Our model-makers' club wants one remote-controlled amphibious lorry for open days at an indoor pool. Members will afterwards take it apart, study it and add to it.

1. Quantity: one a year at most; this is a prototype.
2. It drives on a level floor at 0.15 m/s or more, turns round within a 1.5 m circle, and moves and steers on still fresh water.
3. It enters and leaves by our ramp, which slopes 10 degrees from the pool's edge to well below floating depth.
4. It carries 0.2 kg on its deck, and keeps it dry on still water.
5. Largest size, hoses and all: 650 mm long, 370 mm wide, 350 mm high. Largest mass, empty and ready to run: 2 kg.
6. Heeled to 20 degrees, it comes upright by itself.
7. On command it takes in half a litre of pool water within 10 minutes, stops at a set draught, and puts the water out again. Members learn trim from this.
8. With young visitors near, no vessel may exceed 0.7 bar and no line 1.4 bar.
9. It must accept the members' construction kit: holes of 4.9 mm at 8 mm pitch, 16 mm friction pins, and 4.8 mm cross axles with 1.8 mm arms.
10. Supply: 9 V from AA cells, changed with a screwdriver. One switch cuts every drive.
11. It obeys our 38 kHz infrared handsets. If the signal is lost, it stops within 2 s and gives up its ballast water.
12. Cost matters: this is a middle-priced one-off, and standard bought parts are welcome.
13. A small prototype workshop makes it. There is no money for moulds, and one person assembles it with hand tools.

# The design

Heights are from the floor under the tyres, y runs forward from the stern posts, and x to starboard.

**1. What floor, ramp and pool ask**

I estimate 1.4 kg and size for 1.6 kg. With 0.2 kg of cargo and 0.5 kg of ballast that makes 2.3 kg. On the ramp the driven axles then need 2.3 × 9.81 × sin 10° × 0.024 m = 0.094 N m. Afloat, the hard cases are heel, because the infrared receiver must stand high, and the moment when the bow grounds before the driven wheels do.

**2. Staying upright under a tall tower**

One box at the full width would be stable, but 2.4 times as wide to print and seal, and it would still need ballast tanks. I take a narrow hull and two one-litre PET drinks bottles as outriggers, 224 mm apart. The hull encloses about 136 × 224 × 48 mm = 1.5 litres. With the bottles that is some 3.5 litres against 2.3 kg. At rest the bottles lie about half under.

The hull is sintered nylon with 1.5 mm walls, made watertight by paint inside and out. Its 2 mm ABS deck squeezes a foam gasket under 12 screws.

**3. Pushing water without a gland below the waterline**

- Wheels as paddles lose: the treads move at only 0.18 m/s.
- Shafts through the stern would need two seals under water.
- I run two shafts over the stern at 33 degrees, with their motors about 240 mm up. The slope leaves cos 33° = 84 % of the thrust.

Each 38 mm propeller should give about 0.76 N at 2040 rpm, so 1.3 N ahead for the pair; this is still to be tested. At that speed the motor offers 0.019 × (1 − 2040/2800) = 0.005 N m, inside its 0.007 N m rating.

Each shaft is one 4.76 mm carbon-fibre rod, 328 mm long. A 12 mm bearing on the stern and the motor's own bearing carry it. A sleeve below the bearing takes the thrust ahead, and a collar above takes it astern. About 160 mm of shaft, with its propeller adapter, hangs free below. I estimate that it whirls at 3100 rpm in water; a lower bearing would raise that, at the price of a strut in the water.

The rudder stands ahead of the propellers, outside their wash, so it works only under way. At rest, the two motors turn the craft by running against each other.

**4. Driving four wheels from one dry motor**

A motor at each rear axle would sit under water. One 25 mm gearmotor stands in a sealed case whose floor is at 76 mm, above the waterline. Gears of 8 and 24 teeth reduce its 220 rpm to 73, and 1:1 bevels lead down and aft to both rear axles. The drive is rated at 0.35 N m there, against 0.094 needed. Its current limit holds the peak to 0.45 N m, which protects the nylon bevels. The cross axles that carry this torque are aluminium.

A servo moves a rack that is also the tie rod. Its 0.05 N m on a 6 mm pitch radius gives 8 N. The knuckles turn 25 degrees, so the turning radius is 200 / tan 25° = 430 mm, and the swept circle about 1.3 m.

**5. Half a litre in, and out again unaided**

Open tanks would let water run to the low side, and need pumping out. In sealed bottles the trapped air resists that, and later drives the water out. Half a litre in two litres gives 2.0/1.5 − 1 = 0.33 bar.

The pump has a 7 mm bore and 10 mm stroke: 0.385 ml a turn, so 1300 turns, or 6.5 minutes at 200 rpm. At 1.4 bar the piston pushes 5.4 N on a 5 mm crank, 27 N mm before friction, against 70 rated. A three-way valve fills, holds or drains. A servo turns it through 3:1 gears, rated at 0.13 N m at the plug. Relief valves set to the limits would let the pressure climb past them while they spill, so they open lower: at 0.5 bar on the tanks' side and 1.0 bar at the pump. In a normal fill both stay shut, as the strokes peak there at 0.33 + 0.11 = 0.44 bar and 0.33 + 0.32 = 0.65 bar. The pump's flow peaks at π × 0.385 × 200/60 = 4.0 ml/s; the valves are ordered to pass 5 ml/s at no more than 0.65 and 1.3 bar. A pressure cell reads the draught.

**6. Keeping current dry and infrared in sight**

Water absorbs infrared, so the receiver's window tops the tower at 298 mm. The controller sits on top of the tower; valve and rudder servo hang between its sides. Motor and servo shafts run in lip seals, seated in turned aluminium bushes because sintered nylon is too rough. Leads are potted where they enter motors, servos, sensors and battery lid. At the controller each passes a grommet and is tied to a finger.

Six AA cells sit at the bow, against the weight astern. Everything stalled draws 3 × 0.42 + 0.74 + 0.74 = 2.74 A. The resettable fuse trips at 2.7 A and holds 1.35 A. All four motors at full running load draw 3 × 0.35 + 0.6 = 1.65 A, more than it holds, so the control software must limit which run together.

**7. One grid for the frame**

Glued or welded frames would be stiffer, but members could not rebuild them. Beams are 7.8 mm square on the 8 mm grid, and the units between the rails fit it too. Pins join them and pull out again.

**8. Making one without moulds**

- Beams, gears, cases, hull: sintered PA12. Pin holes are drilled to 4.9 mm. Torque-carrying cross and D holes are broached, over 14 mm at most.
- Hose tee and receiver window: printed resin, smooth and tight.
- Collars, motor sockets, bushes, small pinions: machined aluminium, anodised.
- Valve body and plug, plunger, servo sockets: machined acetal.
- Deck and gaskets: laser-cut.
- Bought: four gearmotors, three servos, pins, tyres, bottles, check valves, cells, connectors.

**9. Assembly and service**

1. Build and pot the motor and servo units.
2. Build the chassis on the bench: shafts, then collars and bevels.
3. Pin the cab rails to the hull, with land motor, steering servo and battery between them.
4. Bring the chassis up from below; fit the wheels.
5. Fit deck, rim, cross beams and cab.
6. Build the tower aside, and pin it on.
7. Fit propeller motors, shafts, rudder and tanks.
8. Plug in the leads, close the controller and lay the hoses.

For new cells, four screws free the battery lid, which lifts on slack wires.

**10. Check against the brief**

- Floor speed 0.15 m/s: 0.18 unloaded; to be tested under load. Below 9 × 0.15/0.184 = 7.3 V it is too slow even unloaded, so the test must also set when the cells are changed.
- 1.5 m circle: 1.3 m by geometry; to be tested, as two rear axles without a differential scrub.
- Moving and steering afloat: to be tested.
- Ramp: torque is ample, at 0.35 N m against 0.094; the driven tyres' grip on the wet slope is to be tested. Pushing the bow up needs an estimated 0.6 N; to be tested. The hoops' ears clear the crest by about 4 mm. Afloat, it lies about 10 degrees to the ramp, while the propellers clear only about 5 degrees behind the last wheels. So it must enter stern first and leave bow first.
- 0.2 kg kept dry: to be tested. I expect 24 mm of freeboard empty, and 4 degrees of trim by the stern.
- Size: met, about 571 × 328 × 307 mm against 650 × 370 × 350; a hose loop is the highest point.
- Mass 2 kg: 1.4 kg estimated; to be weighed.
- Righting from 20 degrees: 25 estimated; to be tested.
- Ballast in 10 minutes: about 8.5 estimated under load; to be tested, with the stop at a set draught and the emptying.
- Pressure limits: to be tested. As ordered, the valves pass more than the pump's peak flow at 0.65 and 1.3 bar, against limits of 0.7 and 1.4. Before release, tests with the pump running on, into filled tanks and against the shut three-way valve, must show that both limits hold, and a normal fill must show that both valves stay shut.
- Kit interfaces: met, with 4.9 mm holes at 8 mm, 16 mm pins, and 4.8 mm axles with 1.8 mm arms.
- 9 V supply, cell change, single switch: met, with six 1.5 V cells under four screws, and the switch in their only lead.
- Infrared control and loss of signal: to be tested with the control software.
- One off, no moulds, hand assembly: met.
- Cost: not costed; the made parts need quotes before release.

design.py (build123d, millimetres) builds the pieces and their assembly, and ends with product, the parts list, where each made piece names the folder of its shop programs. Part 1 of 5:

FILE: design.py
"""Amphibious kit robot: a six-wheeled lorry with a box hull, two bottle tanks, two propellers and a rudder.

x to starboard, y forward, z up. The stern posts stand at y = 0; all kit holes lie on one 8 mm grid.
"""

import functools
import math

from build123d import *


X, Y, Z = Vector(1, 0, 0), Vector(0, 1, 0), Vector(0, 0, 1)
SIDES = (-1, 1)  # port, starboard
CUT = Mode.SUBTRACT

# Construction kit standard: 8 mm pitch, 4.9 pin holes, cross axles, module 1 gears
PITCH = 8
BEAM = 7.8
HALF = BEAM / 2
HOLE, HOLE_LEAD_IN, COUNTERBORE, COUNTERBORE_DEPTH = 4.9, 0.3, 6.2, 0.8
SINTERED_HOLE = 4.85  # pin holes are drawn as sintered, and then drilled to the kit's size
BARB_ROOM, SOCKET_DEPTH, SOCKET_BOSS = 1.6, 10, 9  # a blind pin hole: its inner counterbore, its depth with the floor, and its boss
PIN_D, PIN_BORE, PIN_COLLAR, PIN_SLIT, PIN_RIB_D = 4.8, 3, 6, 1.6, 4.94  # the kit's moulded friction pin
PIN_BARB, PIN_BARB_WIDTH, PIN_CATCH, PIN_RETURN = 5.6, 2.6, 6.85, 40  # its lips, and the angle at which they ramp out of a hole
TILE_PIN_D, TILE_RETURN = 4.7, 65  # a tile stays in; it is printed, so with more play
AXLE_D, AXLE_ARM = 4.8, 1.8
GRIP = 0.08  # a sintered hub is drawn this much under its shaft, and then broached to size
BROACHED = 0.02  # what is left of that grip; no hub relies on it: the cross carries the torque, and a collar, clip or wall holds it on
BONDED = 0.05  # play in an aluminium pinion before anodising: it slides on by hand, and retaining compound fills the gap
LONGEST_CROSS, FLUTE_CUTTER = 14, 3.175  # a longer hub is round behind its cross; the end mill that leaves a flute's run-out
SLIP, GLUE_GAP = 0.02, 0.3  # play on a turned pilot, and round a bush that is bonded into nylon
KIT_AXLES, LONGEST_KIT_AXLE = (96, 112), 256
METAL_AXLES = (24, 52, 64, 108)  # aluminium, where acetal would twist
STUB_AXLE, REAR_AXLE = 32, 144
CLIP_GROOVE_D, CLIP_GROOVE, CLIP_LAND, CLIP_D, CLIP_THICK = 3.2, 0.7, 1.2, 7, 0.6  # DIN 6799 size 3.2
BEARING_HOLE = 5.1
BUSH_D, COUPLER_LENGTH = 7.4, 16
COLLAR_D, SET_SCREW_D, SET_SCREW, SET_SCREW_POINT = 9, 2, 2, 0.25
LEAD_IN, SMALL_LEAD_IN, SPOT_ANGLE = 0.4, 0.3, 120
PLAY = 0.2
WALL = 1.6
UNIT_HALF = 20 - 0.1  # units that fit between two rails are five holes wide
CLIP_END = CLIP_LAND + CLIP_GROOVE + PLAY / 2  # from an axle's end to the hub that its clip holds
MODULE, PRESSURE_ANGLE, BACKLASH, SHIFT = 1, 20, 0.3, 0.4
GEAR_WIDTH = 7.6
PINION_TEETH, WHEEL_TEETH, STEER_TEETH, BEVEL_TEETH, BEVEL_MODULE = 8, 24, 12, 16, 1.25
PINION_ADDENDUM, BROACH_PILOT = 0.8, 3.2
PINION_TIP = MODULE * (PINION_TEETH / 2 + SHIFT + PINION_ADDENDUM)
FLANGE_D, FLANGE_GAP, FLANGE_THICK = 27, 0.4, 1.2  # under the drop gear
GEAR_CENTRES = MODULE * (PINION_TEETH + WHEEL_TEETH) / 2
BEVEL_FRONT, BEVEL_BACK = 6.5, 11.9  # from the cones' apex
PILOT, SCREW_HOLE, SCREW_HEAD, BOSS_D = 1.7, 2.5, 4.6, 6  # 2.2 mm tapping screws
HOSE_D, HOSE_HOLE = 4, 3.6  # a hose is drawn tight into its hole
LEAD_D, CORE_D = 4, 1.2  # round sheathed cable, 3 x 0.25 or 2 x 0.34 mm2
WELL_D, WELL_DEPTH, WELL_WALL, WELL_HOLE = 8, 6, 1.2, 4.3  # a lead is potted where it enters a unit
WELL_LENGTH = WELL_DEPTH + WELL_WALL
GROMMET_HOLE, GROMMET_WALL = 6.4, 2
GROMMET_BORE, GROMMET_WAIST, GROMMET_GROOVE, GROMMET_D, GROMMET_FLANGE = 3.6, 6.7, 1.6, 8.5, 1.2  # as sold: lead, hole and wall all squeeze it
FINGER_LENGTH, FINGER_THICK, FINGER_ROOT, FINGER_LIP = 8, 3, 3, 1.2  # outside each grommet the lead is tied to a finger
TIE_WIDTH, TIE_THICK, TIE_HEAD, TIE_AT = 2.5, 1, (4.5, 3.2, 4.2), 5
SEAL_WIDTH, SEAL_LIP, SEAL_LEDGE, SEAL_CORNER = 3, 1, 1.2, 13  # a box's foam gasket, the lip that its lid seats on, the ledge under it, its corner
RIM_WIDTH = SEAL_LIP + PLAY + SEAL_WIDTH
LID_THICK, LID_RIB, LID_SCREW_INSET = 2, 4, 3.2

# Hull
HULL_HALF, HULL_BOW, HULL_BOTTOM, HULL_TOP, HULL_WALL = 68, 228, 52, 100, 1.5
TAILGATE_HALF, TAILGATE_RECESS, LEDGE_TOP, SLOPE_TOP = 44, 5, 58, 68
TAILGATE_HOLE = (32, 88)
PANEL_SEAMS_Z, PANEL_SEAMS_Y, SEAM = (76, 84), (96, 184), 0.5
SIDE_PANEL_Y, SIDE_PANEL_Z, SIDE_PANEL_DEPTH, SIDE_POST = (14, 224), (57, 90), 0.3, 4  # each side's panels are sunk between rails and posts
RIM_X, RIM_Z, BOW_RIM_Y = 64, 104, 208
STERN_RIM_PINS, SIDE_RIM_PINS, BOW_RIM_PINS = (-56, -40, 40, 56), (24, 88, 152, 216), (-56, -40, 40, 56)
CORNER_POST_Z, CORNER_POST_PINS = 56, (64, 88)
LAMP_X, LAMP_Z, LAMP_HEIGHT = 52, (64, 72, 80), 3.2
DECK_HALF, DECK_AFT, DECK_FORE, DECK_SEAT, DECK_LEDGE = 60, 4, 204, 98, 7
DECK_CORNER, HATCH_CORNER = 2, 4
DECK_THICK, FOAM_WIDTH, FOAM_THICK, FOAM_REBATE = 2, 4, 3, 2  # deck and lids seat hard, and squeeze their foam by a third
DECK_SCREWS = [(s * 56.5, y) for s in SIDES for y in (7.5, 56, 104, 152, 200.5)] + [(0, 7.5), (0, 200.5)]
HULL_RIBS, LIMBER_HOLE = (56, 112, 168), 3
WET_SOCKET_DEPTH = 11  # the stern's sockets lie under water, and have a thicker floor
BILGE_Y, BILGE_THREAD, BILGE_BOSS_D, BILGE_BOSS, BILGE_INSERT, BILGE_WASHER = 14, 4, 10, 5, (5, 4), (4.3, 9, 0.8)  # drain plug

# Running gear
TYRE_D, TYRE_WIDTH, RIM_D, TYRE_STRETCH, TREAD_BLOCKS = 48, 20, 30, 0.6, 18
HUB_LENGTH = 18
AXLE_Z = TYRE_D / 2
REAR_AXLES, REAR_WHEEL_X = (64, 128), 52
FRONT_AXLE, KINGPIN_X, FRONT_WHEEL_X, STEER_ARM, STEER_LOCK = 296, 40, 46, 16, 25
KINGPIN_D, RACK_PIN_D, RACK_TEETH, STEER_SHIFT = 4.5, 4.3, 7, 0.3
RACK_Y, STEER_Y = FRONT_AXLE + STEER_ARM, FRONT_AXLE + STEER_ARM + PITCH
RACK_TRAVEL = STEER_ARM * math.tan(math.radians(STEER_LOCK))
STEER_TURN = math.degrees(RACK_TRAVEL / (MODULE * STEER_TEETH / 2))
RAIL_X, OUTER_X, INNER_X = 24, 32, 16  # the three layers of beams on each side
CHASSIS_AFT, CHASSIS_FORE, HANGERS, KEEL_LUG_Z = 40, 344, (40, 96, 176), 48
BRIDGE_PINS = (288, 328)
CAB_RAIL_AFT, CAB_RAIL_FORE, BOW_LUG_PINS, BOW_FRAME_Y, BOW_TIE_Z = 224, 360, (224, 232), 232, 56
DROP_SHAFT_Y, LAND_CASE_Z, LAND_PAD_D, LAND_PAD = 248, 76, 26, 6  # the motor stands on a pad in the case's floor
LAND_MOTOR_Y, LAND_MOTOR_Z = DROP_SHAFT_Y + GEAR_CENTRES, LAND_CASE_Z + LAND_PAD
LAND_MOTOR_D, LAND_MOTOR_LENGTH, LAND_SCREWS = 25, 48, 17  # 25 mm gearmotor
LAND_CASE_AFT, LAND_CASE_FORE, LAND_CASE_FLOOR, LAND_CASE_TOP, LAND_CASE_CORNER = -22, 20, 2, 53, 1
LAND_PLAN = ((-UNIT_HALF, UNIT_HALF), (LAND_CASE_AFT, LAND_CASE_FORE))
DROP_SHAFT_POCKET, SCREW_SEAL_D, SCREW_SEAL = 6.5, 6.6, 1.15  # its depth; glands for O-rings 3 x 1.5
SCREW_SEAL_NOTCH = 3  # each gland is open toward the bush, where its wall would be too thin to sinter
BEVEL_WINDOW, ANGLE_LID_HALF, ANGLE_LID_FLANGE = 11.5, 6, 3

# Battery
CELL_PITCH, CELL_ROW, CELL_TROUGH, CELL_ROOM = 14.8, 7.6, 14.5, 50.3  # IEC LR6 (AA)
HOLDER, HOLDER_PLAY, WIRE_ROOM, FUSE, FUSE_AT, FUSE_LEGS = (45, 30, 57), 0.5, 10, (10, 3), (-2, -6), (5, 2)
SNAP_BODY, SNAP_Y, SNAP_PITCH, SNAP_STUDS, SNAP_STUD = (26, 13, 5.5), 8, 12.7, (5.75, 8.5), 3  # the studs of IEC 6LR61 (PP3)
BATTERY_Y, BATTERY_Z, BATTERY_PINS = 382, 76, (352, 360)
BOX_HEIGHT, BOX_SCREW_Y = 42, 11  # the box parts well below the holder's top, which fingers then grip
BOX_INSERT, BOX_BOSS_D, BOX_BOSS, BOX_SCREW_HOLE, BOX_SCREW_OUT = (2.5, 3.5, 4), 7.5, 7, 2.9, 2.8  # thread, diameter and length of its heat-set inserts
BOX_LEAD_X, BOX_LEAD_Z = 12, 65

# Tower and cab
CROSS_Z = RIM_Z + PITCH
FOOT_Z = CROSS_Z + PITCH
UPPER_UPRIGHT_Z, UPRIGHT_PINS = 144, (152, 176)
TOP_RAIL_Z, SIDE_FRAME_Y, TOP_FRAME_Y, SHELF_Z, CROWN_Z = 224, 16, 96, 256, 272
DOUBLER_Z, DOUBLER_PINS = 128, (136, 200)
FILLER_Z, FILLER_PINS, TILE_Z = 184, (192, 208), 232  # on the right side only
OUTRIGGER_X, OUTRIGGER_PINS = 160, (-24, -8, 8, 24)
CAB_RIB, CAB_RIB_TAPER = 3.5, 2.5  # its depth, and the angle at which it runs out
CAB_X, CAB_BARS, CAB_PANEL_Z, MULLION_X, TRIM_X = 56, (168, 176, 208), (128, 136), 32, (16, 64)

# Propeller drives and rudder
SHAFT_X, SHAFT_SLOPE = 56, 33
SHAFT_COUPLER = Vector(0, -14, 112)  # distances along the shaft count from the white sleeve
SHAFT_WAY = Vector(0, math.cos(math.radians(SHAFT_SLOPE)), math.sin(math.radians(SHAFT_SLOPE)))
SHAFT_BEARING, SHAFT_BEARING_LENGTH, SHAFT_NOSE, SHAFT_HUB = 8.2, 12, 200, -140
SHAFT_BEARING_D, SIZING = 5, 0.1  # the bearing is drawn as sintered, and then drilled to size
# One carbon-fibre rod, 3/16 inch, from the motor to the propeller: it would whirl at 3900 rpm in air and 3100 in water, and turns at 2800 and 2040
ROD_D, ROD_LENGTH = 4.76, 328
SLEEVE_D = 8  # the white thrust sleeve, the propeller's adapter and the motor's socket
ADAPTER_TIP, ADAPTER_TAIL, ADAPTER_BORE, ADAPTER_DEPTH, ADAPTER_RUN_OUT = -152, 24, 4.8, 14, 2.2
MOTOR_BRACKET_PINS = (152, 168)
PROP_PITCH, PROP_BLADES, PROP_HUB_D, PROP_HUB_LENGTH, BLADE_THICK = 30, 3, 9, 10, 1.3
BLADE_CHORDS = [(3.5, 8), (8, 13), (13, 16), (17, 12), (18.8, 5)]  # radius, chord
SPINNER_D, SPINNER_CONE, SPINNER_LENGTH = 20, 8, 11.8
RUDDER_Y, RUDDER_SERVO_Z, RUDDER_COUPLER_Z, RUDDER_FOOT, RUDDER_ANGLE = -8, 228, 132, 20, 35
BLADE_HEIGHT, BLADE_AFT, BLADE_FORE = 23.8, 26, 7

# Motor unit: a 20 mm gearmotor in a kit case
MOTOR_SIDE, MOTOR_CORNER, NOSE_LENGTH, MOTOR_LENGTH = 24, 3, 16, 60
MOTOR_EAR_Y, MOTOR_EARS = -16, (28, 36, 44, 52)
GEARMOTOR_D, GEARMOTOR_LENGTH, GEARMOTOR_SCREWS, GEARMOTOR_SCREW_SEAT = 20, 38, 15, 6.5
MOTOR_BOSS_D, MOTOR_BOSS = 7, 2.5  # the bearing boss on the face of both sizes of motor
MOTOR_SHAFT, MOTOR_SHAFT_LENGTH, SHAFT_FLAT, SHAFT_FLATTED = 4, 12, 0.5, 7  # from the face; it is round where its seal runs
MOTOR_WALL, MOTOR_BACK, MOTOR_SEAT, TUBE_WALL = 1.4, 2, 10, 1.2
MOTOR_CASE_SCREWS = [(8.6, 8.6), (-8.6, -8.6)]
SEAL_BORE, SHAFT_SEAL_WIDTH = 8, 2  # lip seal 4 x 8 x 2 on the motor's own shaft, greased
MOTOR_BUSH_D, MOTOR_BUSH_LENGTH = 9.6, 4.8  # seats that seal, and pilots the motor's boss
MOTOR_SOCKET_OUT, MOTOR_SOCKET_LENGTH, MOTOR_SOCKET_DEPTH, MOTOR_SOCKET_SCREWS = 8, 18.8, 11.8, (4, 15.5)  # from its front
SOCKET_ROOM, KEY_HOLE = 8.6, 3  # in the nose: round the socket, and to its inner set screw
# The seams and screw wells of motor and servo cases are filled with silicone, which is not drawn

# Servo unit: a sub-micro servo in a kit case
SERVO_AFT, SERVO_FORE, SERVO_HEIGHT, SERVO_NOSE, SERVO_TONGUE, SERVO_LEAD_Z = -12, 20, 44, 8, 14, 36
SERVO_SOCKETS = [(8, 20), (16, 20), (8, 36)]
SERVO_CASE_SCREWS = [(-15.5, 15.5), (15.5, 15.5)]
SERVO_BODY, SERVO_OFFSET, SERVO_FACE, SERVO_TAB_Z, SERVO_TAB_THICK, SERVO_TAB_HOLES = (19.6, 8.8, 22), 4, 8, 14, 1.5, (-8, 16)
SPLINE_D, SPLINE_ROOT, SPLINE_TEETH, SPLINE_LENGTH = 3.9, 3.5, 20, 4  # the servo's 3.9 mm, 20-tooth output
HORN_SCREW, HORN_THREAD, HORN_SCREW_SEAT, HORN_SCREW_ROOM = (1.6, 5), 3.6, 9.8, 3.2  # the output's centre screw
SERVO_SOCKET_D, SERVO_SOCKET_LENGTH, OUTPUT_SEAL_D, OUTPUT_SEAL_WIDTH = 8, 15.5, 12, 3  # lip seal 8 x 12 x 3, greased
SERVO_BUSH_D, SERVO_BUSH_LENGTH, SERVO_BUSH_BORE = 14, 5, 8.1  # seats that seal, and is the socket's bearing
CHIP_ROOM_D, CHIP_ROOM = 5.3, 1.1  # at the foot of the socket's cross, for the broach

# Tanks
TANK_X, TANK_Z, TANK_AFT = 112, 60, 154
BOTTLE_D, BOTTLE_HEEL, BOTTLE_BODY, BOTTLE_SHOULDER, BOTTLE_LENGTH, BOTTLE_WALL = 80, 14, 172, 236, 258, 0.4
BOTTLE_GROOVES = (34, 70, 84, 98, 112, 126, 160)
NECK_D, NECK_ROOT, NECK_BORE, NECK_PITCH, NECK_THREAD, NECK_RING = 27.43, 24.9, 21.7, 3.18, 10, 33  # PCO 1810 neck
NECK_BEAD_D, NECK_BEAD = 28, (11, 14)  # its tamper bead, from the lip
CUP_LENGTH, CUP_WALL, CUP_DISH, CUP_GAP = 24, 0.8, 44, 0.3
HOOP_WALL, HOOP_PINS, HOOP_SLIT, HOOP_EAR = 1.8, (-24, 24), 3, 4
CAP_D, CAP_DEPTH, CAP_TOP, CAP_THREAD_D, CAP_RELIEF, CAP_RELIEF_D = 34, 12.4, 3, 27.6, 3.2, 28.4  # the thread clears the largest neck, 27.56; the skirt ends short of the bead
CAP_CHAMFER, CAP_GASKET_D, CAP_GASKET_BORE, GASKET_THICK, GASKET_SQUEEZED = 1, 27, 20, 2, 1.6
BARB_D, BARB_LENGTH, BARB_TAPER, BARB_BORE = 3.2, 7, 3, 1.5  # for 2 mm hose
CHECK_VALVE, TANK_UNION = (3, 3, 6), (5, 7, 6)  # thread, its length, height of the hexagon
UNION_HOLE, UNION_FLATS, UNION_BARB_Z, THIN_NUT = 5.2, 8, 3.5, 2.5

# Pump and valve
PUMP_X, PUMP_Y, PUMP_PIVOT_Z, CRANK_Z, CRANK_Y, CRANK_THROW = 8, 188, 152, 208, 164, 5
PUMP_NOSE_Y = CRANK_Y - MOTOR_SOCKET_OUT
CRANK_CROSS_TURN = 45  # the socket's set screw keys into a flute of the crank's axle
CRANK_PIN_D, CRANK_PIN, CRANK_WEB, CRANK_JOURNAL, CRANK_BEARING_D, BARREL_FLATS = 4.5, 9.6, 3.9, 14.9, 8, 13
PUMP_BRACKET_PINS, PUMP_BOSS_D, PUMP_POST = (152, 168), 12, (4, 10)
BARREL_FOOT_D, BARREL_D, BARREL_BORE, BARREL_HEEL, BARREL_PORT, BARREL_PASSAGE, BARREL_FLOOR, BARREL_SHOULDER, BARREL_TOP = 15, 12, 7, 6, 7, 4, 12, 1.5, 40
RELIEF_BORE, RELIEF_TAPPED = 2.5, 4
PLUNGER_D, PLUNGER_LENGTH, PLUNGER_HEAD_D, PLUNGER_HEAD = 6.9, 38, 8.9, 5
PLUNGER_GROOVE_D, PLUNGER_GROOVE, PLUNGER_SEAL = 5.3, 1.5, 3.5  # O-ring 5 x 1
VALVE_SERVO_Y, VALVE_SERVO_Z, VALVE_AFT, VALVE_ANGLE = 68, 248, 92.2, 30
VALVE_Z = VALVE_SERVO_Z + GEAR_CENTRES
VALVE_FLATS, VALVE_LENGTH, VALVE_BORE, VALVE_PORTS, VALVE_SCREWS = 27, 20, 10, (-60, 0, 60), (6, 16)
PLUG_D, PLUG_FLANGE_D, PLUG_FLANGE, PLUG_GROOVE_D, PLUG_GROOVE, PLUG_SEALS = 9.95, 12, 2, 8.3, 1.5, (3, 17)  # O-rings 8 x 1
PLUG_STEM_D, PLUG_STEM, PLUG_FLAT, PLUG_NECK, VALVE_SCREW_DEPTH = 6, 8, 1, 8, 7
VALVE_LEAD_IN, VALVE_RAMP, VALVE_RECESS_D, VALVE_RECESS = 1.5, 18, 10.6, 4.6  # the O-rings enter over ramps of this angle, and pass the ports' edges in a recess
BALL_HALF, BALL_RUN_OUT = 2.4, 3.5  # the plug is a ball between its O-rings
PORT_BORE, PORT_TAPPED, SEAT_D, SEAT_BORE, SEAT_THICK, SEAT_FACE = 4.2, 6.1, 4.1, 1.7, 1.2, 4.9  # a PTFE seat bears on the ball at each port
SEAT_RING = 0.8  # an O-ring 2 x 1, 50 Shore, behind each seat, squeezed to this when the nipple's hexagon is home
NIPPLE_THREAD, NIPPLE_PITCH, NIPPLE_THREAD_END, NIPPLE_RELIEF, NIPPLE_NOSE_D, NIPPLE_FLATS, NIPPLE_HEX, NIPPLE_NECK = 5, 0.8, 4.9, 1.5, 3.9, 7.938, 2, 1.3
NIPPLE_REACH = VALVE_FLATS / 2 - SEAT_FACE - SEAT_THICK - SEAT_RING
SADDLE_PINS, SADDLE_THICK = (232, 240), 3
TEE_Z, TEE_Y, CLIP_REACH, STAKE_CLIP_Z, RAIL_CLIP_Y, KEEL_CLIP_Y = 120, 12, 7, 128, 320, 248
RELIEF_Y, RELIEF_BOSS, RELIEF_INSERT, RELIEF_INSERT_HOLE = 24, 7, (3, 4, 4), 4.1  # the tanks' relief valve, on the tee

# Controller, receiver and depth sensor
CASE_Y, CASE_Z, CASE_HALF, CASE_HALF_LENGTH, CASE_HEIGHT, CASE_CORNER, CASE_PINS = 168, 260, 28, 40, 30, 4, (136, 176)
CASE_PLAN = ((-CASE_HALF, CASE_HALF), (-CASE_HALF_LENGTH, CASE_HALF_LENGTH))
BOARD_WIDTH, BOARD_LENGTH, BOARD_THICK, BOARD_Z, BOARD_BOSS = 45, 60, 1.6, 4.5, 6.7
BOARD_SCREWS = [(a * 16.9, b * 26.5) for a in SIDES for b in SIDES]
PORT_X, PORT_LEAD_Z, PORT_FAN, SHEATH_END, PLUG_GRIP = 17, 22, 10 / 9, 4, 0.06  # the grommets stand wider apart than the sockets
# Top-entry connectors: pitch, length beyond the end pins, body behind and before the pins, height, mated height, hole in the board
JST_PH, JST_XH = (2, 1.95, 1.7, 2.8, 6, 8, 0.75), (2.5, 2.45, 2.35, 3.4, 7, 9.8, 1)
CONNECTORS = {"2": (2, JST_PH), "3": (3, JST_PH), "XH": (2, JST_XH)}  # ways, series
PORTS = {  # side, place along the board, connector
    "pump": (1, -18, "2"), "depth": (1, -9, "3"), "land": (1, 0, "2"), "battery": (1, 9, "XH"), "right": (1, 18, "2"),
    "receiver": (-1, -18, "3"), "rudder": (-1, -9, "3"), "valve": (-1, 0, "3"), "steering": (-1, 9, "3"), "left": (-1, 18, "2"),
}
SWITCH_AT, SWITCH_CUTOUT, SWITCH_TAB, SWITCH_PADS = (6, 16), (19.2, 12.9), 2.1, 27
RECEIVER_Y, RECEIVER_SIDE, RECEIVER_SEAT, RECEIVER_TOP, RECEIVER_CHIP = 56, 12, 14, 26, (6, 4, 7)
SENSOR_X, SENSOR_PINS, SENSOR_CASE, SENSOR_MODULE, SENSOR_SCREWS, MAST_X, MAST_TOP = 87, (80, 104), (18, 16, 38), (12, 11, 20), (-4, 4), 72, 68
SENSOR_PORT, SENSOR_LEAD, SENSOR_PORT_D, SENSOR_SCREW_Z = (3, -2.5), (-3, -2.5), 3, 4
SENSOR_POTTING, VENT_D, VENT_AT, VENT_PATCH = 9, 2, (-3.5, 5), (7, 0.3)


# ---------------------------------------------------------------- features that many pieces share

def at(point, x=X, z=Z):
    """A place: its origin, and where the piece's x and z point."""
    return Location(Plane(origin=point, x_dir=x, z_dir=z))


def facing(point, way):
    """A place whose z points that way."""
    return at(point, Y if abs(way.X) > 0.9 else X - way * way.X, way)


def block(xs, ys, zs, mode=Mode.ADD):
    """A box between two values on each axis."""
    with Locations((min(xs), min(ys), min(zs))):
        Box(abs(xs[1] - xs[0]), abs(ys[1] - ys[0]), abs(zs[1] - zs[0]), align=Align.MIN, mode=mode)


def both(half):
    return -half, half


def drum(d, start, way, length, mode=Mode.ADD):
    """A boss or hole from a point along a direction."""
    with Locations(facing(start, way)):
        Cylinder(d / 2, length, align=(Align.CENTER, Align.CENTER, Align.MIN), mode=mode)


def turned(*points, mode=Mode.ADD):
    """A body of revolution about z, from its (radius, z) outline."""
    with BuildSketch(Plane.XZ) as outline:
        Polygon(*points, align=None)
    revolve(outline.sketch, axis=Axis.Z, mode=mode)


def slab(xs, ys, zs, corner, mode=Mode.ADD):
    """A box with round upright corners."""
    with BuildSketch(Plane.XY.offset(zs[0])) as outline:
        with Locations((sum(xs) / 2, sum(ys) / 2)):
            RectangleRounded(xs[1] - xs[0], ys[1] - ys[0], corner)
    extrude(outline.sketch, amount=zs[1] - zs[0], mode=mode)


def bar(a, b, plane=Plane.XY, thick=BEAM):
    """A kit beam's body between two hole centres in a plane."""
    a, b = Vector(a), Vector(b)
    with BuildSketch(plane) as outline:
        with Locations((a + b) / 2):
            SlotCenterToCenter((b - a).length, BEAM, rotation=math.degrees(math.atan2((b - a).Y, (b - a).X)))
    extrude(outline.sketch, amount=thick / 2, both=True)


@functools.cache
def pin_hole_cutter():
    land = HALF - COUNTERBORE_DEPTH
    end = land + BARB_ROOM
    side = [(SINTERED_HOLE / 2, land - HOLE_LEAD_IN), (HOLE / 2 + HOLE_LEAD_IN, land), (COUNTERBORE / 2, land), (COUNTERBORE / 2, end - 0.6), (HOLE / 2, end), (0, end)]
    with BuildPart() as cutter:
        turned(*side, *[(r, -z) for r, z in reversed(side)])
    return cutter.part


def pin_holes(centres, way):
    """Kit pin holes, with a counterbore and a lead-in at both ends."""
    with Locations(*[facing(centre, way) for centre in centres]):
        add(pin_hole_cutter(), mode=CUT)


def inset(plan, by):
    return [(low + by, high - by) for low, high in plan]


def lid_screws(plan):
    xs, ys = inset(plan, LID_SCREW_INSET)
    return [(x, y) for x in xs for y in ys]


def gasket_seat(plan, top, corner):
    """The rebate for a box's gasket, and the opening inside it."""
    slab(*inset(plan, SEAL_LIP), (top - FOAM_REBATE, top), corner, CUT)
    slab(*inset(plan, RIM_WIDTH), (top - FOAM_REBATE - SEAL_LEDGE, top), corner - PLAY - SEAL_WIDTH, CUT)


def sealed_rim(plan, top, corner):
    """A box's rim: the gasket runs inside the four corner screws."""
    slab(*plan, (top - FOAM_REBATE - SEAL_LEDGE, top), corner)
    for x, y in lid_screws(plan):
        drum(BOSS_D - 1, (x, y, top), -Z, 10)
        drum(PILOT, (x, y, top), -Z, 8.5, CUT)
    gasket_seat(plan, top, SEAL_CORNER)


def sealed_lid(plan, corner):
    """A flat lid, with a rib that stiffens it and pilots it in the rim."""
    slab(*plan, (0, LID_THICK), corner)
    for more, mode in ((PLAY, Mode.ADD), (PLAY + SEAL_LEDGE, CUT)):
        slab(*inset(plan, RIM_WIDTH + more), (-LID_RIB, 0), SEAL_CORNER - PLAY - SEAL_WIDTH - more, mode)
    for x, y in lid_screws(plan):
        drum(SCREW_HOLE, (x, y, 0), Z, LID_THICK, CUT)


def box_gasket(plan, corner):
    """Closed-cell foam."""
    with BuildPart() as part:
        for more, mode in ((PLAY, Mode.ADD), (PLAY + SEAL_WIDTH, CUT)):
            slab(*inset(plan, SEAL_LIP + more), (0, FOAM_THICK), corner - more, mode)
    return part.part


def bush_seat(face, length):
    """The hole that a motor's bush is bonded in, flush with the motor's face, and the shaft's way out."""
    drum(MOTOR_BUSH_D + GLUE_GAP, (0, 0, face), -Z, MOTOR_BUSH_LENGTH + GLUE_GAP, CUT)
    drum(SOCKET_ROOM, (0, 0, face), -Z, length, CUT)


def potting_well(mouth, way):
    """A cup round a lead's hole; the resin in it seals the lead and takes its pull."""
    drum(WELL_D + 2 * WELL_WALL, mouth, -way, WELL_LENGTH)
    drum(WELL_D, mouth, -way, WELL_DEPTH, CUT)
    drum(WELL_HOLE, mouth, -way, WELL_LENGTH, CUT)


def spot(d, start, way):
    """The conical lead-in to a hub."""
    with Locations(facing(start, way)):
        Cone(d / 2, 0, d / 2 / math.tan(math.radians(SPOT_ANGLE / 2)), align=(Align.CENTER, Align.CENTER, Align.MIN), mode=CUT)


def set_screw_hole(d, z):
    drum(SET_SCREW_D, (d / 2, 0, z), -X, d / 2 - 1, CUT)


def cross(less=0.0):
    """The section of a kit cross axle."""
    with BuildSketch() as section:
        Rectangle(2 * AXLE_D, AXLE_ARM - less)
        Rectangle(AXLE_ARM - less, 2 * AXLE_D)
        Circle((AXLE_D - less) / 2, mode=Mode.INTERSECT)
    return section.sketch


def cross_hole(start, way, length, grip=GRIP, turn=0):
    """A hole that grips a cross axle, with a lead-in at each mouth."""
    start, gripped = Vector(start), min(length, LONGEST_CROSS)
    extrude(facing(start, way) * Rot(0, 0, turn) * cross(grip), amount=gripped, dir=way, mode=CUT)
    if length > gripped:
        drum(AXLE_D + PLAY, start + way * gripped, way, length - gripped, CUT)
    spot(AXLE_D + PLAY, start, way)
    spot(AXLE_D + PLAY, start + way * gripped, -way)


def flatted(d, flat, less=0.0):
    """The section of a shaft with one flat."""
    with BuildSketch() as section:
        Circle((d - less) / 2)
        with Locations((d - flat - less / 2, 0)):
            Rectangle(d, d, mode=CUT)
    return section.sketch


def spline(less=0.0):
    """The section of a servo's serrated output."""
    with BuildSketch() as section:
        Polygon(*[polar(((SPLINE_ROOT if k % 2 else SPLINE_D) - less) / 2, k * math.pi / SPLINE_TEETH) for k in range(2 * SPLINE_TEETH)], align=None)
    return section.sketch


def polar(radius, angle):
    return radius * math.cos(angle), radius * math.sin(angle)


def half_tooth(radius, teeth, shift):
    """Half the angle that an involute tooth fills at a radius."""
    pressure = math.radians(PRESSURE_ANGLE)
    roll = math.acos(min(MODULE * teeth / 2 * math.cos(pressure) / radius, 1))
    thick = MODULE * (math.pi / 2 + 2 * shift * math.tan(pressure)) - BACKLASH / 2
    return thick / (MODULE * teeth) + math.tan(pressure) - pressure - math.tan(roll) + roll


def toothed(teeth, flank, first=0.0):
    """A gear's outline from its flank: (radius, half angle) at the root, then three from foot to tip."""
    with BuildSketch() as outline:
        with BuildLine():
            for k in range(teeth):
                middle, following = first + 2 * math.pi * k / teeth, first + 2 * math.pi * (k + 1) / teeth
                up, down = ([polar(r, middle + side * a) for r, a in flank] for side in SIDES)
                for points in (up, down):
                    Line(*points[:2])
                    ThreePointArc(*points[1:])
                Line(up[-1], down[-1])
                Line(down[0], polar(flank[0][0], following - flank[0][1]))
        make_face()
    return outline.sketch


def spur(teeth, shift, first=0.0, addendum=1.0):
    pitch = MODULE * teeth / 2
    root, tip = pitch + MODULE * (shift - 1.25), pitch + MODULE * (shift + addendum)
    foot = max(pitch * math.cos(math.radians(PRESSURE_ANGLE)), root + 0.2)
    return toothed(teeth, [(r, half_tooth(r, teeth, shift)) for r in (root, foot, (foot + tip) / 2, tip)], first)


# ---------------------------------------------------------------- kit elements

def beam(holes, crossways=()):
    """A straight beam along x; the holes listed lie across the others."""
    with BuildPart() as part:
        bar((0, 0), ((holes - 1) * PITCH, 0))
        pin_holes([(k * PITCH, 0, 0) for k in range(holes) if k not in crossways], Z)
        if crossways:
            pin_holes([(k * PITCH, 0, 0) for k in crossways], Y)
    return part.part


def holes_between(a, b):
    return (b - a) // PITCH + 1


def frame(long, rows):
    """An open frame: two end bars, and a long bar in each of the rows."""
    length, height = (long - 1) * PITCH, rows[-1] * PITCH
    with BuildPart() as part:
        for row in rows:
            bar((0, row * PITCH), (length, row * PITCH))
        for x in (0, length):
            bar((x, 0), (x, height))
        pin_holes([(i * PITCH, j * PITCH, 0) for i in range(long) for j in range(rows[-1] + 1) if j in rows or i in (0, long - 1)], Z)
    return part.part


def post(holes, way):
    """An upright beam with a foot of two holes along x."""
    top = (holes - 1) * PITCH
    with BuildPart() as part:
        bar((0, 0), (0, top), Plane.YZ if way == X else Plane.XZ)
        block(both(HALF), both(HALF), (-HALF, 0))
        bar((0, 0), (2 * PITCH, 0))
        pin_holes([(PITCH, 0, 0), (2 * PITCH, 0, 0)], Z)
        pin_holes([(0, 0, k * PITCH) for k in range(1, holes)], way)
    return part.part


def make_axle(length):
    with BuildPart() as part:
        extrude(cross(), amount=length)
    return part.part


def clip_groove(z):
    turned((CLIP_GROOVE_D / 2, z), (AXLE_D, z), (AXLE_D, z + CLIP_GROOVE), (CLIP_GROOVE_D / 2, z + CLIP_GROOVE), mode=CUT)


def clipped_axle(length):
    """A cross axle with a groove for an E-clip at each end."""
    with BuildPart() as part:
        extrude(cross(), amount=length)
        for z in (CLIP_LAND, length - CLIP_LAND - CLIP_GROOVE):
            clip_groove(z)
    return part.part


def make_stub_axle():
    return clipped_axle(STUB_AXLE)


def make_rear_axle():
    return clipped_axle(REAR_AXLE)


def make_beam_4():
    return beam(4)


def make_beam_5():
    return beam(5)


def make_beam_6():
    return beam(6)


def make_beam_7():
    return beam(7)


def make_beam_11():
    return beam(11)


def make_beam_15():
    return beam(15)


def make_beam_17():
    return beam(17)


def make_side_rim():
    return beam(holes_between(PITCH, HULL_BOW))


def make_top_rail():
    return beam(holes_between(0, BOW_RIM_Y))


def make_chassis_rail():
    with BuildPart() as part:
        add(beam(holes_between(CHASSIS_AFT, CHASSIS_FORE), [(y - CHASSIS_AFT) // PITCH for y in (FRONT_AXLE, *BRIDGE_PINS)]))
        for y in REAR_AXLES:
            drum(BEARING_HOLE + PLAY, (y - CHASSIS_AFT, 0, -HALF), Z, BEAM, CUT)
    return part.part


def make_cab_rail():
    return beam(holes_between(CAB_RAIL_AFT, CAB_RAIL_FORE), [(FRONT_AXLE - CAB_RAIL_AFT) // PITCH])


def make_outrigger():
    holes = holes_between(-OUTRIGGER_X, OUTRIGGER_X)
    return beam(holes, (0, 1, holes - 2, holes - 1))


def make_cab_beam():
    reach = TANK_X + HOOP_PINS[1]
    with BuildPart() as part:
        add(beam(holes_between(-reach, reach)))
        # a rib along its forward side carries the tanks' lift
        with BuildSketch():
            with Locations((reach, HALF + CAB_RIB / 2)):
                Trapezoid(2 * TANK_X, CAB_RIB, CAB_RIB_TAPER)
        extrude(amount=HALF, both=True)
    return part.part


def make_long_frame():
    return frame(11, (0, 4))


def make_side_frame():
    return frame(9, (0, 2, 4, 6))


def make_short_post():
    return post(9, X)


def make_front_post():
    return post(holes_between(FOOT_Z, TOP_RAIL_Z), X)


def make_cab_post():
    return post(holes_between(FOOT_Z, CAB_BARS[-1]), Y)


def make_fender():
    with BuildPart() as part:
        bar((0, -PITCH), (0, 4 * PITCH))
        bar((0, 0), (PITCH, 0))
        pin_holes([(PITCH, 0, 0), *[(0, k * PITCH, 0) for k in range(-1, 5)]], Z)
    return part.part


def split_end(end, shank, ramp):
    """Half a kit pin along z: two legs, each with a lip that ramps into a counterbore and out again."""
    r, tip = shank / 2, PITCH / 2 + HALF
    crest = PIN_CATCH + (PIN_BARB / 2 - r) / math.tan(math.radians(ramp))
    side = [(PIN_BORE / 2, 0), (PIN_COLLAR / 2, 0), (PIN_COLLAR / 2, COUNTERBORE_DEPTH), (r, COUNTERBORE_DEPTH), (r, PIN_CATCH),
            (PIN_BARB / 2, crest), (PIN_BARB / 2, crest + 0.07), (r - 0.05, tip), (PIN_BORE / 2, tip)]
    with BuildPart() as half:
        turned(*[(x, end * z) for x, z in side])
        with BuildSketch(Plane.XY.offset(end * (PIN_CATCH - 1))) as flanks:
            Circle(PITCH)
            Circle(r, mode=CUT)
            Rectangle(2 * PITCH, PIN_BARB_WIDTH, mode=CUT)
        extrude(flanks.sketch, amount=end * 3, mode=CUT)
        block(both(PIN_SLIT / 2), both(PITCH), (end * 1.2, end * PITCH), CUT)
    return half.part


def make_pin():
    with BuildPart() as part:
        for end in SIDES:
            add(split_end(end, PIN_D, PIN_RETURN))
            for s in SIDES:
                block((s * (PIN_D / 2 - 0.3), s * PIN_RIB_D / 2), both(0.25), (end * 3, end * (PIN_CATCH - 1)))
    return part.part


def shaft_collar(d, length):
    """Its face at z = 0 runs on a bearing."""
    r = d / 2
    with BuildPart() as part:
        turned((HOLE / 2, 0), (r, 0), (r, length - LEAD_IN), (r - LEAD_IN, length), (HOLE / 2, length))
        set_screw_hole(d, length / 2)
    return part.part


def make_collar():
    return shaft_collar(COLLAR_D, BEAM)


def make_thrust_sleeve():
    return shaft_collar(SLEEVE_D, COUPLER_LENGTH)


def make_coupler():
    """The kit's axle joiner."""
    with BuildPart() as part:
        Cylinder(BUSH_D / 2, COUPLER_LENGTH)
        for s in SIDES:
            extrude(cross(GRIP), amount=s * COUPLER_LENGTH / 2, mode=CUT)
            spot(AXLE_D + PLAY, Z * s * COUPLER_LENGTH / 2, -Z * s)
    return part.part


SLEEVE_X = RAIL_X + HALF + PLAY


def make_axle_sleeve():
    # A loose spacer, which keeps a rear wheel out against its clip
    length = REAR_WHEEL_X - SLEEVE_X - PLAY / 2
    with BuildPart() as part:
        drum(BUSH_D, (0, 0, 0), Z, length)
        drum(BEARING_HOLE + PLAY, (0, 0, 0), Z, length, CUT)
    return part.part


def pinion():
    extrude(spur(PINION_TEETH, SHIFT, math.pi / PINION_TEETH, PINION_ADDENDUM), amount=GEAR_WIDTH)


def make_gear_8():
    # Aluminium, like the motor's pinion: so little stands round the hole
    with BuildPart() as part:
        pinion()
        cross_hole((0, 0, 0), Z, GEAR_WIDTH, -BONDED)
        drum(BROACH_PILOT, (0, 0, 0), Z, GEAR_WIDTH, CUT)
    return part.part


def make_motor_pinion():
    with BuildPart() as part:
        pinion()
        extrude(flatted(MOTOR_SHAFT, SHAFT_FLAT, -BONDED), amount=GEAR_WIDTH, mode=CUT)
        for z, way in ((0, Z), (GEAR_WIDTH, -Z)):
            spot(AXLE_D + PLAY, (0, 0, z), way)
    return part.part


def make_gear_12():
    with BuildPart() as part:
        extrude(spur(STEER_TEETH, STEER_SHIFT, addendum=0.9), amount=GEAR_WIDTH)
        cross_hole((0, 0, 0), Z, GEAR_WIDTH)
    return part.part


def gear_wheel():
    extrude(spur(WHEEL_TEETH, -SHIFT), amount=GEAR_WIDTH)
    for k in range(4):
        drum(4, (*polar(6.8, (k + 0.5) * math.pi / 2), 0), Z, GEAR_WIDTH, CUT)


def make_drop_gear():
    # Its flange keeps the pinion on the motor's shaft
    under = -FLANGE_GAP - FLANGE_THICK
    with BuildPart() as part:
        gear_wheel()
        extrude(spur(WHEEL_TEETH, -SHIFT), amount=-FLANGE_GAP)
        drum(FLANGE_D, (0, 0, under), Z, FLANGE_THICK)
        cross_hole((0, 0, under), Z, GEAR_WIDTH - under)
    return part.part


def make_valve_gear():
    with BuildPart() as part:
        gear_wheel()
        extrude(flatted(PLUG_STEM_D, PLUG_FLAT, GRIP), amount=GEAR_WIDTH, mode=CUT)
    return part.part


def make_bevel():
    """A mitre gear; the apex of its cones is the origin."""
    pitch, virtual = BEVEL_MODULE * BEVEL_TEETH / 2, BEVEL_TEETH * math.sqrt(2)
    cone = virtual / 2  # in modules
    flank = [(math.tan(math.pi / 4 + math.atan(h / cone)), half_tooth(cone + h, virtual, 0) * math.sqrt(2)) for h in (-1.25, -0.8, 0.1, 0.9)]
    with BuildPart() as part:
        loft([Pos(0, 0, z) * toothed(BEVEL_TEETH, [(z * r, a) for r, a in flank]) for z in (BEVEL_FRONT, BEVEL_BACK)], ruled=True)
        turned((2 * pitch - BEVEL_BACK - 1, BEVEL_BACK + 1), (2 * pitch - BEVEL_FRONT, BEVEL_FRONT), (2 * pitch, BEVEL_FRONT), (2 * pitch, BEVEL_BACK + 1), mode=CUT)
        cross_hole((0, 0, BEVEL_FRONT), Z, BEVEL_BACK - BEVEL_FRONT)
    return part.part

# ---------------------------------------------------------------- hull

def make_hull():
    stern, inside, roof = -PITCH / 2, HULL_HALF - HULL_WALL, DECK_SEAT - FOAM_REBATE - HULL_WALL
    panel, floor, under = stern + TAILGATE_RECESS, HULL_BOTTOM + HULL_WALL, HULL_TOP - SOCKET_DEPTH
    lining, trough = panel + SEAM + HULL_WALL, DECK_LEDGE - HULL_WALL
    posts = (SIDE_PANEL_Y[0], *PANEL_SEAMS_Y, SIDE_PANEL_Y[1])
    rim_pins = [(x, 0) for x in STERN_RIM_PINS] + [(s * RIM_X, y) for s in SIDES for y in SIDE_RIM_PINS] + [(x, BOW_RIM_Y) for x in BOW_RIM_PINS]
    with BuildPart() as part:
        block(both(HULL_HALF), (-stern, HULL_BOW), (HULL_BOTTOM, HULL_TOP))
        fillet(part.edges().filter_by(Axis.Y).group_by(Axis.Z)[0] + part.edges().filter_by(Axis.Z).group_by(Axis.Y)[-1] + part.edges().filter_by(Axis.X).group_by(Axis.Y)[-1].group_by(Axis.Z)[0], 2)
        # tailgate: ledge, slope and sunk panel between two columns
        with BuildSketch(Plane.YZ):
            Polygon((-stern, HULL_BOTTOM), (-stern, HULL_TOP), (panel, HULL_TOP), (panel, SLOPE_TOP), (stern, LEDGE_TOP), (stern, HULL_BOTTOM), align=None)
        extrude(amount=TAILGATE_HALF, both=True)
        for s in SIDES:
            block((s * TAILGATE_HALF, s * (RIM_X - PITCH / 2)), (stern, -stern), (HULL_BOTTOM, HULL_TOP))
            block((s * (TAILGATE_HALF - PITCH), s * TAILGATE_HALF), (stern, -stern), (under, HULL_TOP))
        # air chamber, hatch and the deck's rebate
        block(both(inside), (HULL_WALL - stern, HULL_BOW - HULL_WALL), (floor, DECK_SEAT - HULL_WALL), CUT)
        block(both(DECK_HALF - trough), (DECK_AFT + trough, DECK_FORE - trough), (roof, DECK_SEAT))
        block(both(TAILGATE_HOLE[0] - HOLE), (lining, PITCH), (floor, roof), CUT)
        with BuildSketch(Plane.YZ):
            Polygon((PITCH, floor), (PITCH, PANEL_SEAMS_Z[-1]), (lining, PANEL_SEAMS_Z[-1]), (lining, SLOPE_TOP + SEAM), (stern + HULL_WALL, LEDGE_TOP - SEAM), (stern + HULL_WALL, floor), align=None)
        extrude(amount=TAILGATE_HALF - HULL_WALL, both=True, mode=CUT)
        block(both(inside), (DECK_FORE + HULL_WALL, HULL_BOW - HULL_WALL), (floor, HULL_TOP - HULL_WALL), CUT)
        for s in SIDES:
            block((s * (DECK_HALF + HULL_WALL), s * inside), (HULL_WALL - stern, HULL_BOW - HULL_WALL), (floor, HULL_TOP - HULL_WALL), CUT)
            for zs in ((floor, LAMP_Z[0] - SOCKET_BOSS / 2), (LAMP_Z[-1] + SOCKET_BOSS / 2, under - SEAM)):
                block((s * (TAILGATE_HALF + HULL_WALL), s * (RIM_X - PITCH / 2 - HULL_WALL)), (stern + HULL_WALL, PITCH), zs, CUT)
        for margin, bottom in ((DECK_LEDGE, DECK_SEAT - FOAM_REBATE), (DECK_LEDGE + FOAM_WIDTH + PLAY, roof - 1)):
            slab(both(DECK_HALF - margin), (DECK_AFT + margin, DECK_FORE - margin), (bottom, HULL_TOP), HATCH_CORNER, CUT)
        block(both(DECK_HALF), (DECK_AFT, DECK_FORE), (DECK_SEAT, HULL_TOP), CUT)
        for y in HULL_RIBS:
            block(both(inside), (y - WALL / 2, y + WALL / 2), (floor, floor + 6))
            for s in SIDES:
                block((s * (inside - 2 - LIMBER_HOLE), s * (inside - 2)), (y - WALL, y + WALL), (floor, floor + LIMBER_HOLE), CUT)
        drum(BILGE_BOSS_D, (0, BILGE_Y, HULL_BOTTOM), -Z, BILGE_BOSS)
        drum(BILGE_THREAD + PLAY, (0, BILGE_Y, floor), -Z, HULL_WALL + BILGE_BOSS, CUT)
        drum(BILGE_INSERT[0], (0, BILGE_Y, HULL_BOTTOM - BILGE_BOSS), Z, BILGE_INSERT[1] + 1, CUT)
        for x, y in DECK_SCREWS:
            drum(BOSS_D, (x, y, DECK_SEAT), -Z, 10)
            drum(PILOT, (x, y, DECK_SEAT), -Z, 8.5, CUT)
        # blind sockets for the rim beams, the corner posts and the lamps
        for x, y in rim_pins[len(STERN_RIM_PINS):]:
            block((x - 4.5, min(x + 4.5, inside)) if x > 0 else (max(x - 4.5, -inside), x + 4.5), (y - 4.5, y + 4.5), (under, DECK_SEAT))
            block((x - 3.9, min(x + 3.9, inside)) if x > 0 else (max(x - 3.9, -inside), x + 3.9), (y - 3.9, y + 3.9), (under, HULL_TOP))
        for s in SIDES:
            for z in CORNER_POST_PINS:
                block((s * (RIM_X - 4.5), s * inside), (-stern, WET_SOCKET_DEPTH - stern), (z - 4.5, z + 4.5))
            block((s * (LAMP_X - 4.5), s * RIM_X), (-stern, stern + WET_SOCKET_DEPTH), (LAMP_Z[0] - 4.5, LAMP_Z[-1] + 4.5))
            pin_holes([*[(s * RIM_X, PITCH, z) for z in CORNER_POST_PINS], *[(s * LAMP_X, 0, z) for z in LAMP_Z]], Y)
        pin_holes([(x, y, RIM_Z - PITCH) for x, y in rim_pins], Z)
        # panel seams, the sides' sunk panels, and tailgate holes
        for z in PANEL_SEAMS_Z:
            block(both(TAILGATE_HALF), (panel - 1, panel + SEAM), (z - SEAM, z + SEAM), CUT)
        for s in SIDES:
            for y in PANEL_SEAMS_Y:
                block((s * (HULL_HALF - SEAM), s * HULL_HALF), (y - SEAM, y + SEAM), (floor + 2, HULL_TOP), CUT)
            for aft, fore in zip(posts, posts[1:]):
                block((s * (HULL_HALF - SIDE_PANEL_DEPTH), s * HULL_HALF), (aft + SIDE_POST / 2, fore - SIDE_POST / 2), SIDE_PANEL_Z, CUT)
            drum(HOLE, (s * TAILGATE_HOLE[0], panel, TAILGATE_HOLE[1]), Y, 3, CUT)
        # rudder bearing
        drum(PITCH + 1, (0, RUDDER_Y, HULL_BOTTOM), Z, PITCH)
        block(both(PITCH / 2 + 0.5), (RUDDER_Y, panel), (HULL_BOTTOM, HULL_BOTTOM + PITCH))
        drum(BEARING_HOLE, (0, RUDDER_Y, HULL_BOTTOM), Z, PITCH, CUT)
        # lugs for the chassis and the cab
        for s in SIDES:
            rail, inner = (s * RAIL_X - HALF, s * RAIL_X + HALF), (s * INNER_X - HALF, s * INNER_X + HALF)
            for y in HANGERS:
                block(rail, (y - 6, y + 6), (KEEL_LUG_Z - 5, HULL_BOTTOM))
            block(rail, (HULL_BOW - HULL_WALL, BOW_FRAME_Y + 5), (HULL_BOTTOM, BOW_TIE_Z + 6))
            block(inner, (BOW_LUG_PINS[0] - 6, BOW_LUG_PINS[1] + 5), (DECK_SEAT, RIM_Z + 5))
            pin_holes([*[(s * RAIL_X, y, KEEL_LUG_Z) for y in HANGERS], (s * RAIL_X, BOW_FRAME_Y, BOW_TIE_Z), *[(s * INNER_X, y, RIM_Z) for y in BOW_LUG_PINS]], X)
    return part.part


def make_deck():
    with BuildPart() as part:
        slab(both(DECK_HALF - 2 * PLAY), (DECK_AFT + 2 * PLAY, DECK_FORE - 2 * PLAY), (0, DECK_THICK), DECK_CORNER)
        for x, y in DECK_SCREWS:
            drum(SCREW_HOLE, (x, y, 0), Z, DECK_THICK, CUT)
    return part.part


def make_deck_gasket():
    # Closed-cell foam, inside the ring of screws
    with BuildPart() as part:
        for margin, mode in ((DECK_LEDGE + PLAY, Mode.ADD), (DECK_LEDGE + PLAY + FOAM_WIDTH, CUT)):
            slab(both(DECK_HALF - margin), (DECK_AFT + margin, DECK_FORE - margin), (0, FOAM_THICK), HATCH_CORNER, mode)
    return part.part


def make_lamp():
    """A tile on half a pin."""
    with BuildPart() as part:
        block(both(HALF), both(HALF), (0, LAMP_HEIGHT))
        chamfer(part.edges().group_by(Axis.Z)[-1], LEAD_IN)
        add(split_end(-1, TILE_PIN_D, TILE_RETURN))
    return part.part


# ---------------------------------------------------------------- running gear

def make_axle_frame():
    # Carries one axle along x and the shafts that meet it along y. The axle comes in with its bevel through the open side
    with BuildPart() as part:
        block(both(UNIT_HALF), both(3 * PITCH + HALF), both(HALF))
        block(both(INNER_X - HALF), both(3 * PITCH - HALF), both(HALF), CUT)
        block((0, UNIT_HALF), both(BEVEL_WINDOW), both(HALF), CUT)
        pin_holes([(x, k * PITCH, 0) for x, ks in ((-INNER_X, (-2, -1, 1, 2)), (INNER_X, (-2, 2))) for k in ks], X)
        drum(BEARING_HOLE, (-UNIT_HALF, 0, 0), X, UNIT_HALF, CUT)
        drum(BEARING_HOLE, (0, -4 * PITCH, 0), Y, 8 * PITCH, CUT)
    return part.part


ANGLE_LID_TOP = 2 * PITCH + HALF
ANGLE_LID_SEAT = ANGLE_LID_TOP - ANGLE_LID_FLANGE


def make_angle_box():
    # Carries the long shaft, and in a channel the lid with the drop shaft
    with BuildPart() as part:
        block(both(UNIT_HALF), (-3 * PITCH - HALF, PITCH), both(HALF))
        block(both(UNIT_HALF), both(PITCH), (0, ANGLE_LID_SEAT + 2))
        block(both(INNER_X - HALF), (HALF - 3 * PITCH, PITCH), (-HALF, ANGLE_LID_TOP), CUT)
        block(both(UNIT_HALF), both(ANGLE_LID_HALF + PLAY / 2), (ANGLE_LID_SEAT, ANGLE_LID_TOP), CUT)
        pin_holes([(s * INNER_X, -k * PITCH, 0) for s in SIDES for k in (0, 2, 3)], X)
        drum(BEARING_HOLE, (0, 0, 0), -Y, 4 * PITCH, CUT)
        for s in SIDES:
            drum(PILOT, (s * INNER_X, 0, ANGLE_LID_SEAT), -Z, 8, CUT)
    return part.part


def make_angle_lid():
    # The drop shaft's lower bearing; its tongue centres it between the box's walls
    with BuildPart() as part:
        block(both(INNER_X - HALF - PLAY / 2), both(ANGLE_LID_HALF), (2 * PITCH - HALF, ANGLE_LID_TOP))
        chamfer(part.edges().group_by(Axis.Z)[0], 2 * LEAD_IN)
        block(both(UNIT_HALF), both(ANGLE_LID_HALF), (ANGLE_LID_SEAT, ANGLE_LID_TOP))
        drum(BEARING_HOLE, (0, 0, 0), Z, ANGLE_LID_TOP, CUT)
        for s in SIDES:
            drum(SCREW_HOLE, (s * INNER_X, 0, 0), Z, ANGLE_LID_TOP, CUT)
    return part.part


def make_knuckle():
    # Two kingpins, a bearing for the stub axle and a slotted arm
    reach = STEER_ARM / math.cos(math.radians(STEER_LOCK))
    with BuildPart() as part:
        bar((0, -1), (0, reach + 0.5))
        for s in SIDES:
            turned((0, 0), (KINGPIN_D / 2, 0), (KINGPIN_D / 2, s * (PITCH + 2.6)), (KINGPIN_D / 2 - LEAD_IN, s * (PITCH + 3)), (0, s * (PITCH + 3)))
        drum(BUSH_D, (0, 0, 0), X, FRONT_WHEEL_X - KINGPIN_X - PLAY)
        drum(BEARING_HOLE, (-PITCH, 0, 0), X, 2 * PITCH, CUT)
        with BuildSketch():
            with Locations((0, (STEER_ARM + reach) / 2)):
                SlotCenterToCenter(reach - STEER_ARM + 0.6, RACK_PIN_D + 2 * PLAY, rotation=90)
        extrude(amount=HALF, both=True, mode=CUT)
    return part.part


RACK_DATUM = STEER_Y - RACK_Y - MODULE * (STEER_TEETH / 2 + STEER_SHIFT)
RACK_FRONT = RACK_DATUM + MODULE
BRIDGE_HALF = RAIL_X + HALF


def make_rack():
    # Rack and tie rod in one, with a pin for each knuckle and a stop at each end
    lean, gap = math.tan(math.radians(PRESSURE_ANGLE)), MODULE * math.pi / 4 + BACKLASH / 4
    root, stop = RACK_DATUM - 1.25 * MODULE, BRIDGE_HALF + RACK_TRAVEL
    with BuildPart() as part:
        block(both(KINGPIN_X + 2.5), (-HALF, RACK_FRONT), both(GEAR_WIDTH / 2))
        with BuildSketch():
            with GridLocations(MODULE * math.pi, 0, RACK_TEETH, 1):
                Polygon((1.25 * lean - gap, root), (gap - 1.25 * lean, root), (gap + lean, RACK_FRONT), (-gap - lean, RACK_FRONT), align=None)
        extrude(amount=HALF, both=True, mode=CUT)
        for s in SIDES:
            drum(RACK_PIN_D, (s * KINGPIN_X, 0, 0), -Z, PITCH + 3)
            block((s * stop, s * (stop + 3)), (-HALF, RACK_FRONT), (0, HALF + 4))
    return part.part


def make_steering_bridge():
    # Upper kingpin eyes, the rack's guide and the pinion's bearing
    aft, fore = BRIDGE_PINS[0] - FRONT_AXLE, BRIDGE_PINS[1] - FRONT_AXLE
    with BuildPart() as part:
        slab(both(BRIDGE_HALF), (aft - HALF, fore + HALF), (-HALF, PITCH), 2)
        bar((-KINGPIN_X, 0), (KINGPIN_X, 0))
        block(both(BRIDGE_HALF), (STEER_ARM - HALF - PLAY, STEER_ARM + RACK_FRONT + PLAY), (-HALF, PITCH / 2), CUT)
        block(both(RAIL_X - 5), (STEER_ARM, fore + HALF), (-HALF, PITCH / 2), CUT)
        block(both(RAIL_X - 5), (aft - HALF, -HALF), (-HALF, PITCH), CUT)
        block(both(RAIL_X - 5), (HALF, STEER_ARM - HALF - 3), (-HALF, PITCH), CUT)
        block(both(BRIDGE_HALF), (aft - HALF, HALF), (HALF, PITCH), CUT)
        for s in SIDES:
            block((s * PITCH, s * (RAIL_X - PITCH)), (STEER_ARM + PITCH - 2, fore), (0, PITCH), CUT)
        pin_holes([(s * RAIL_X, y, 0) for s in SIDES for y in (aft, fore)] + [(s * KINGPIN_X, 0, 0) for s in SIDES], Z)
        drum(BEARING_HOLE, (0, STEER_Y - FRONT_AXLE, 0), Z, PITCH, CUT)
    return part.part


def make_wheel_rim():
    r, inside, hub, web = RIM_D / 2, RIM_D / 2 - 1.5, 4.5, (10, 12)
    with BuildPart() as part:
        turned((0, 0), (hub, 0), (hub, web[0]), (inside, web[0]), (inside, 0), (r - LEAD_IN, 0), (r, LEAD_IN), (r, TYRE_WIDTH - 1), (r + 1, TYRE_WIDTH - 1), (r + 1, TYRE_WIDTH), (inside, TYRE_WIDTH), (inside, web[1]), (hub, web[1]), (hub, HUB_LENGTH), (0, HUB_LENGTH))
        for k in range(6):
            drum(HOLE, (*polar(PITCH + 0.5, k * math.pi / 3), web[0]), Z, web[1] - web[0], CUT)
        cross_hole((0, 0, HUB_LENGTH), -Z, HUB_LENGTH)
    return part.part


def make_tyre():
    r, seat = TYRE_D / 2, (RIM_D - TYRE_STRETCH) / 2
    with BuildPart() as part:
        turned((seat, 0), (r - 2, 0), (r, 2), (r, TYRE_WIDTH - 2), (r - 2, TYRE_WIDTH), (seat + 1.5, TYRE_WIDTH), (seat + 1.5, TYRE_WIDTH - 1), (seat, TYRE_WIDTH - 1))
        for z, start in ((0, 0), (TYRE_WIDTH, 180 / TREAD_BLOCKS)):
            with Locations((0, 0, z)), PolarLocations(r, TREAD_BLOCKS, start):
                Box(3, 2.5, 14, mode=CUT)
    return part.part
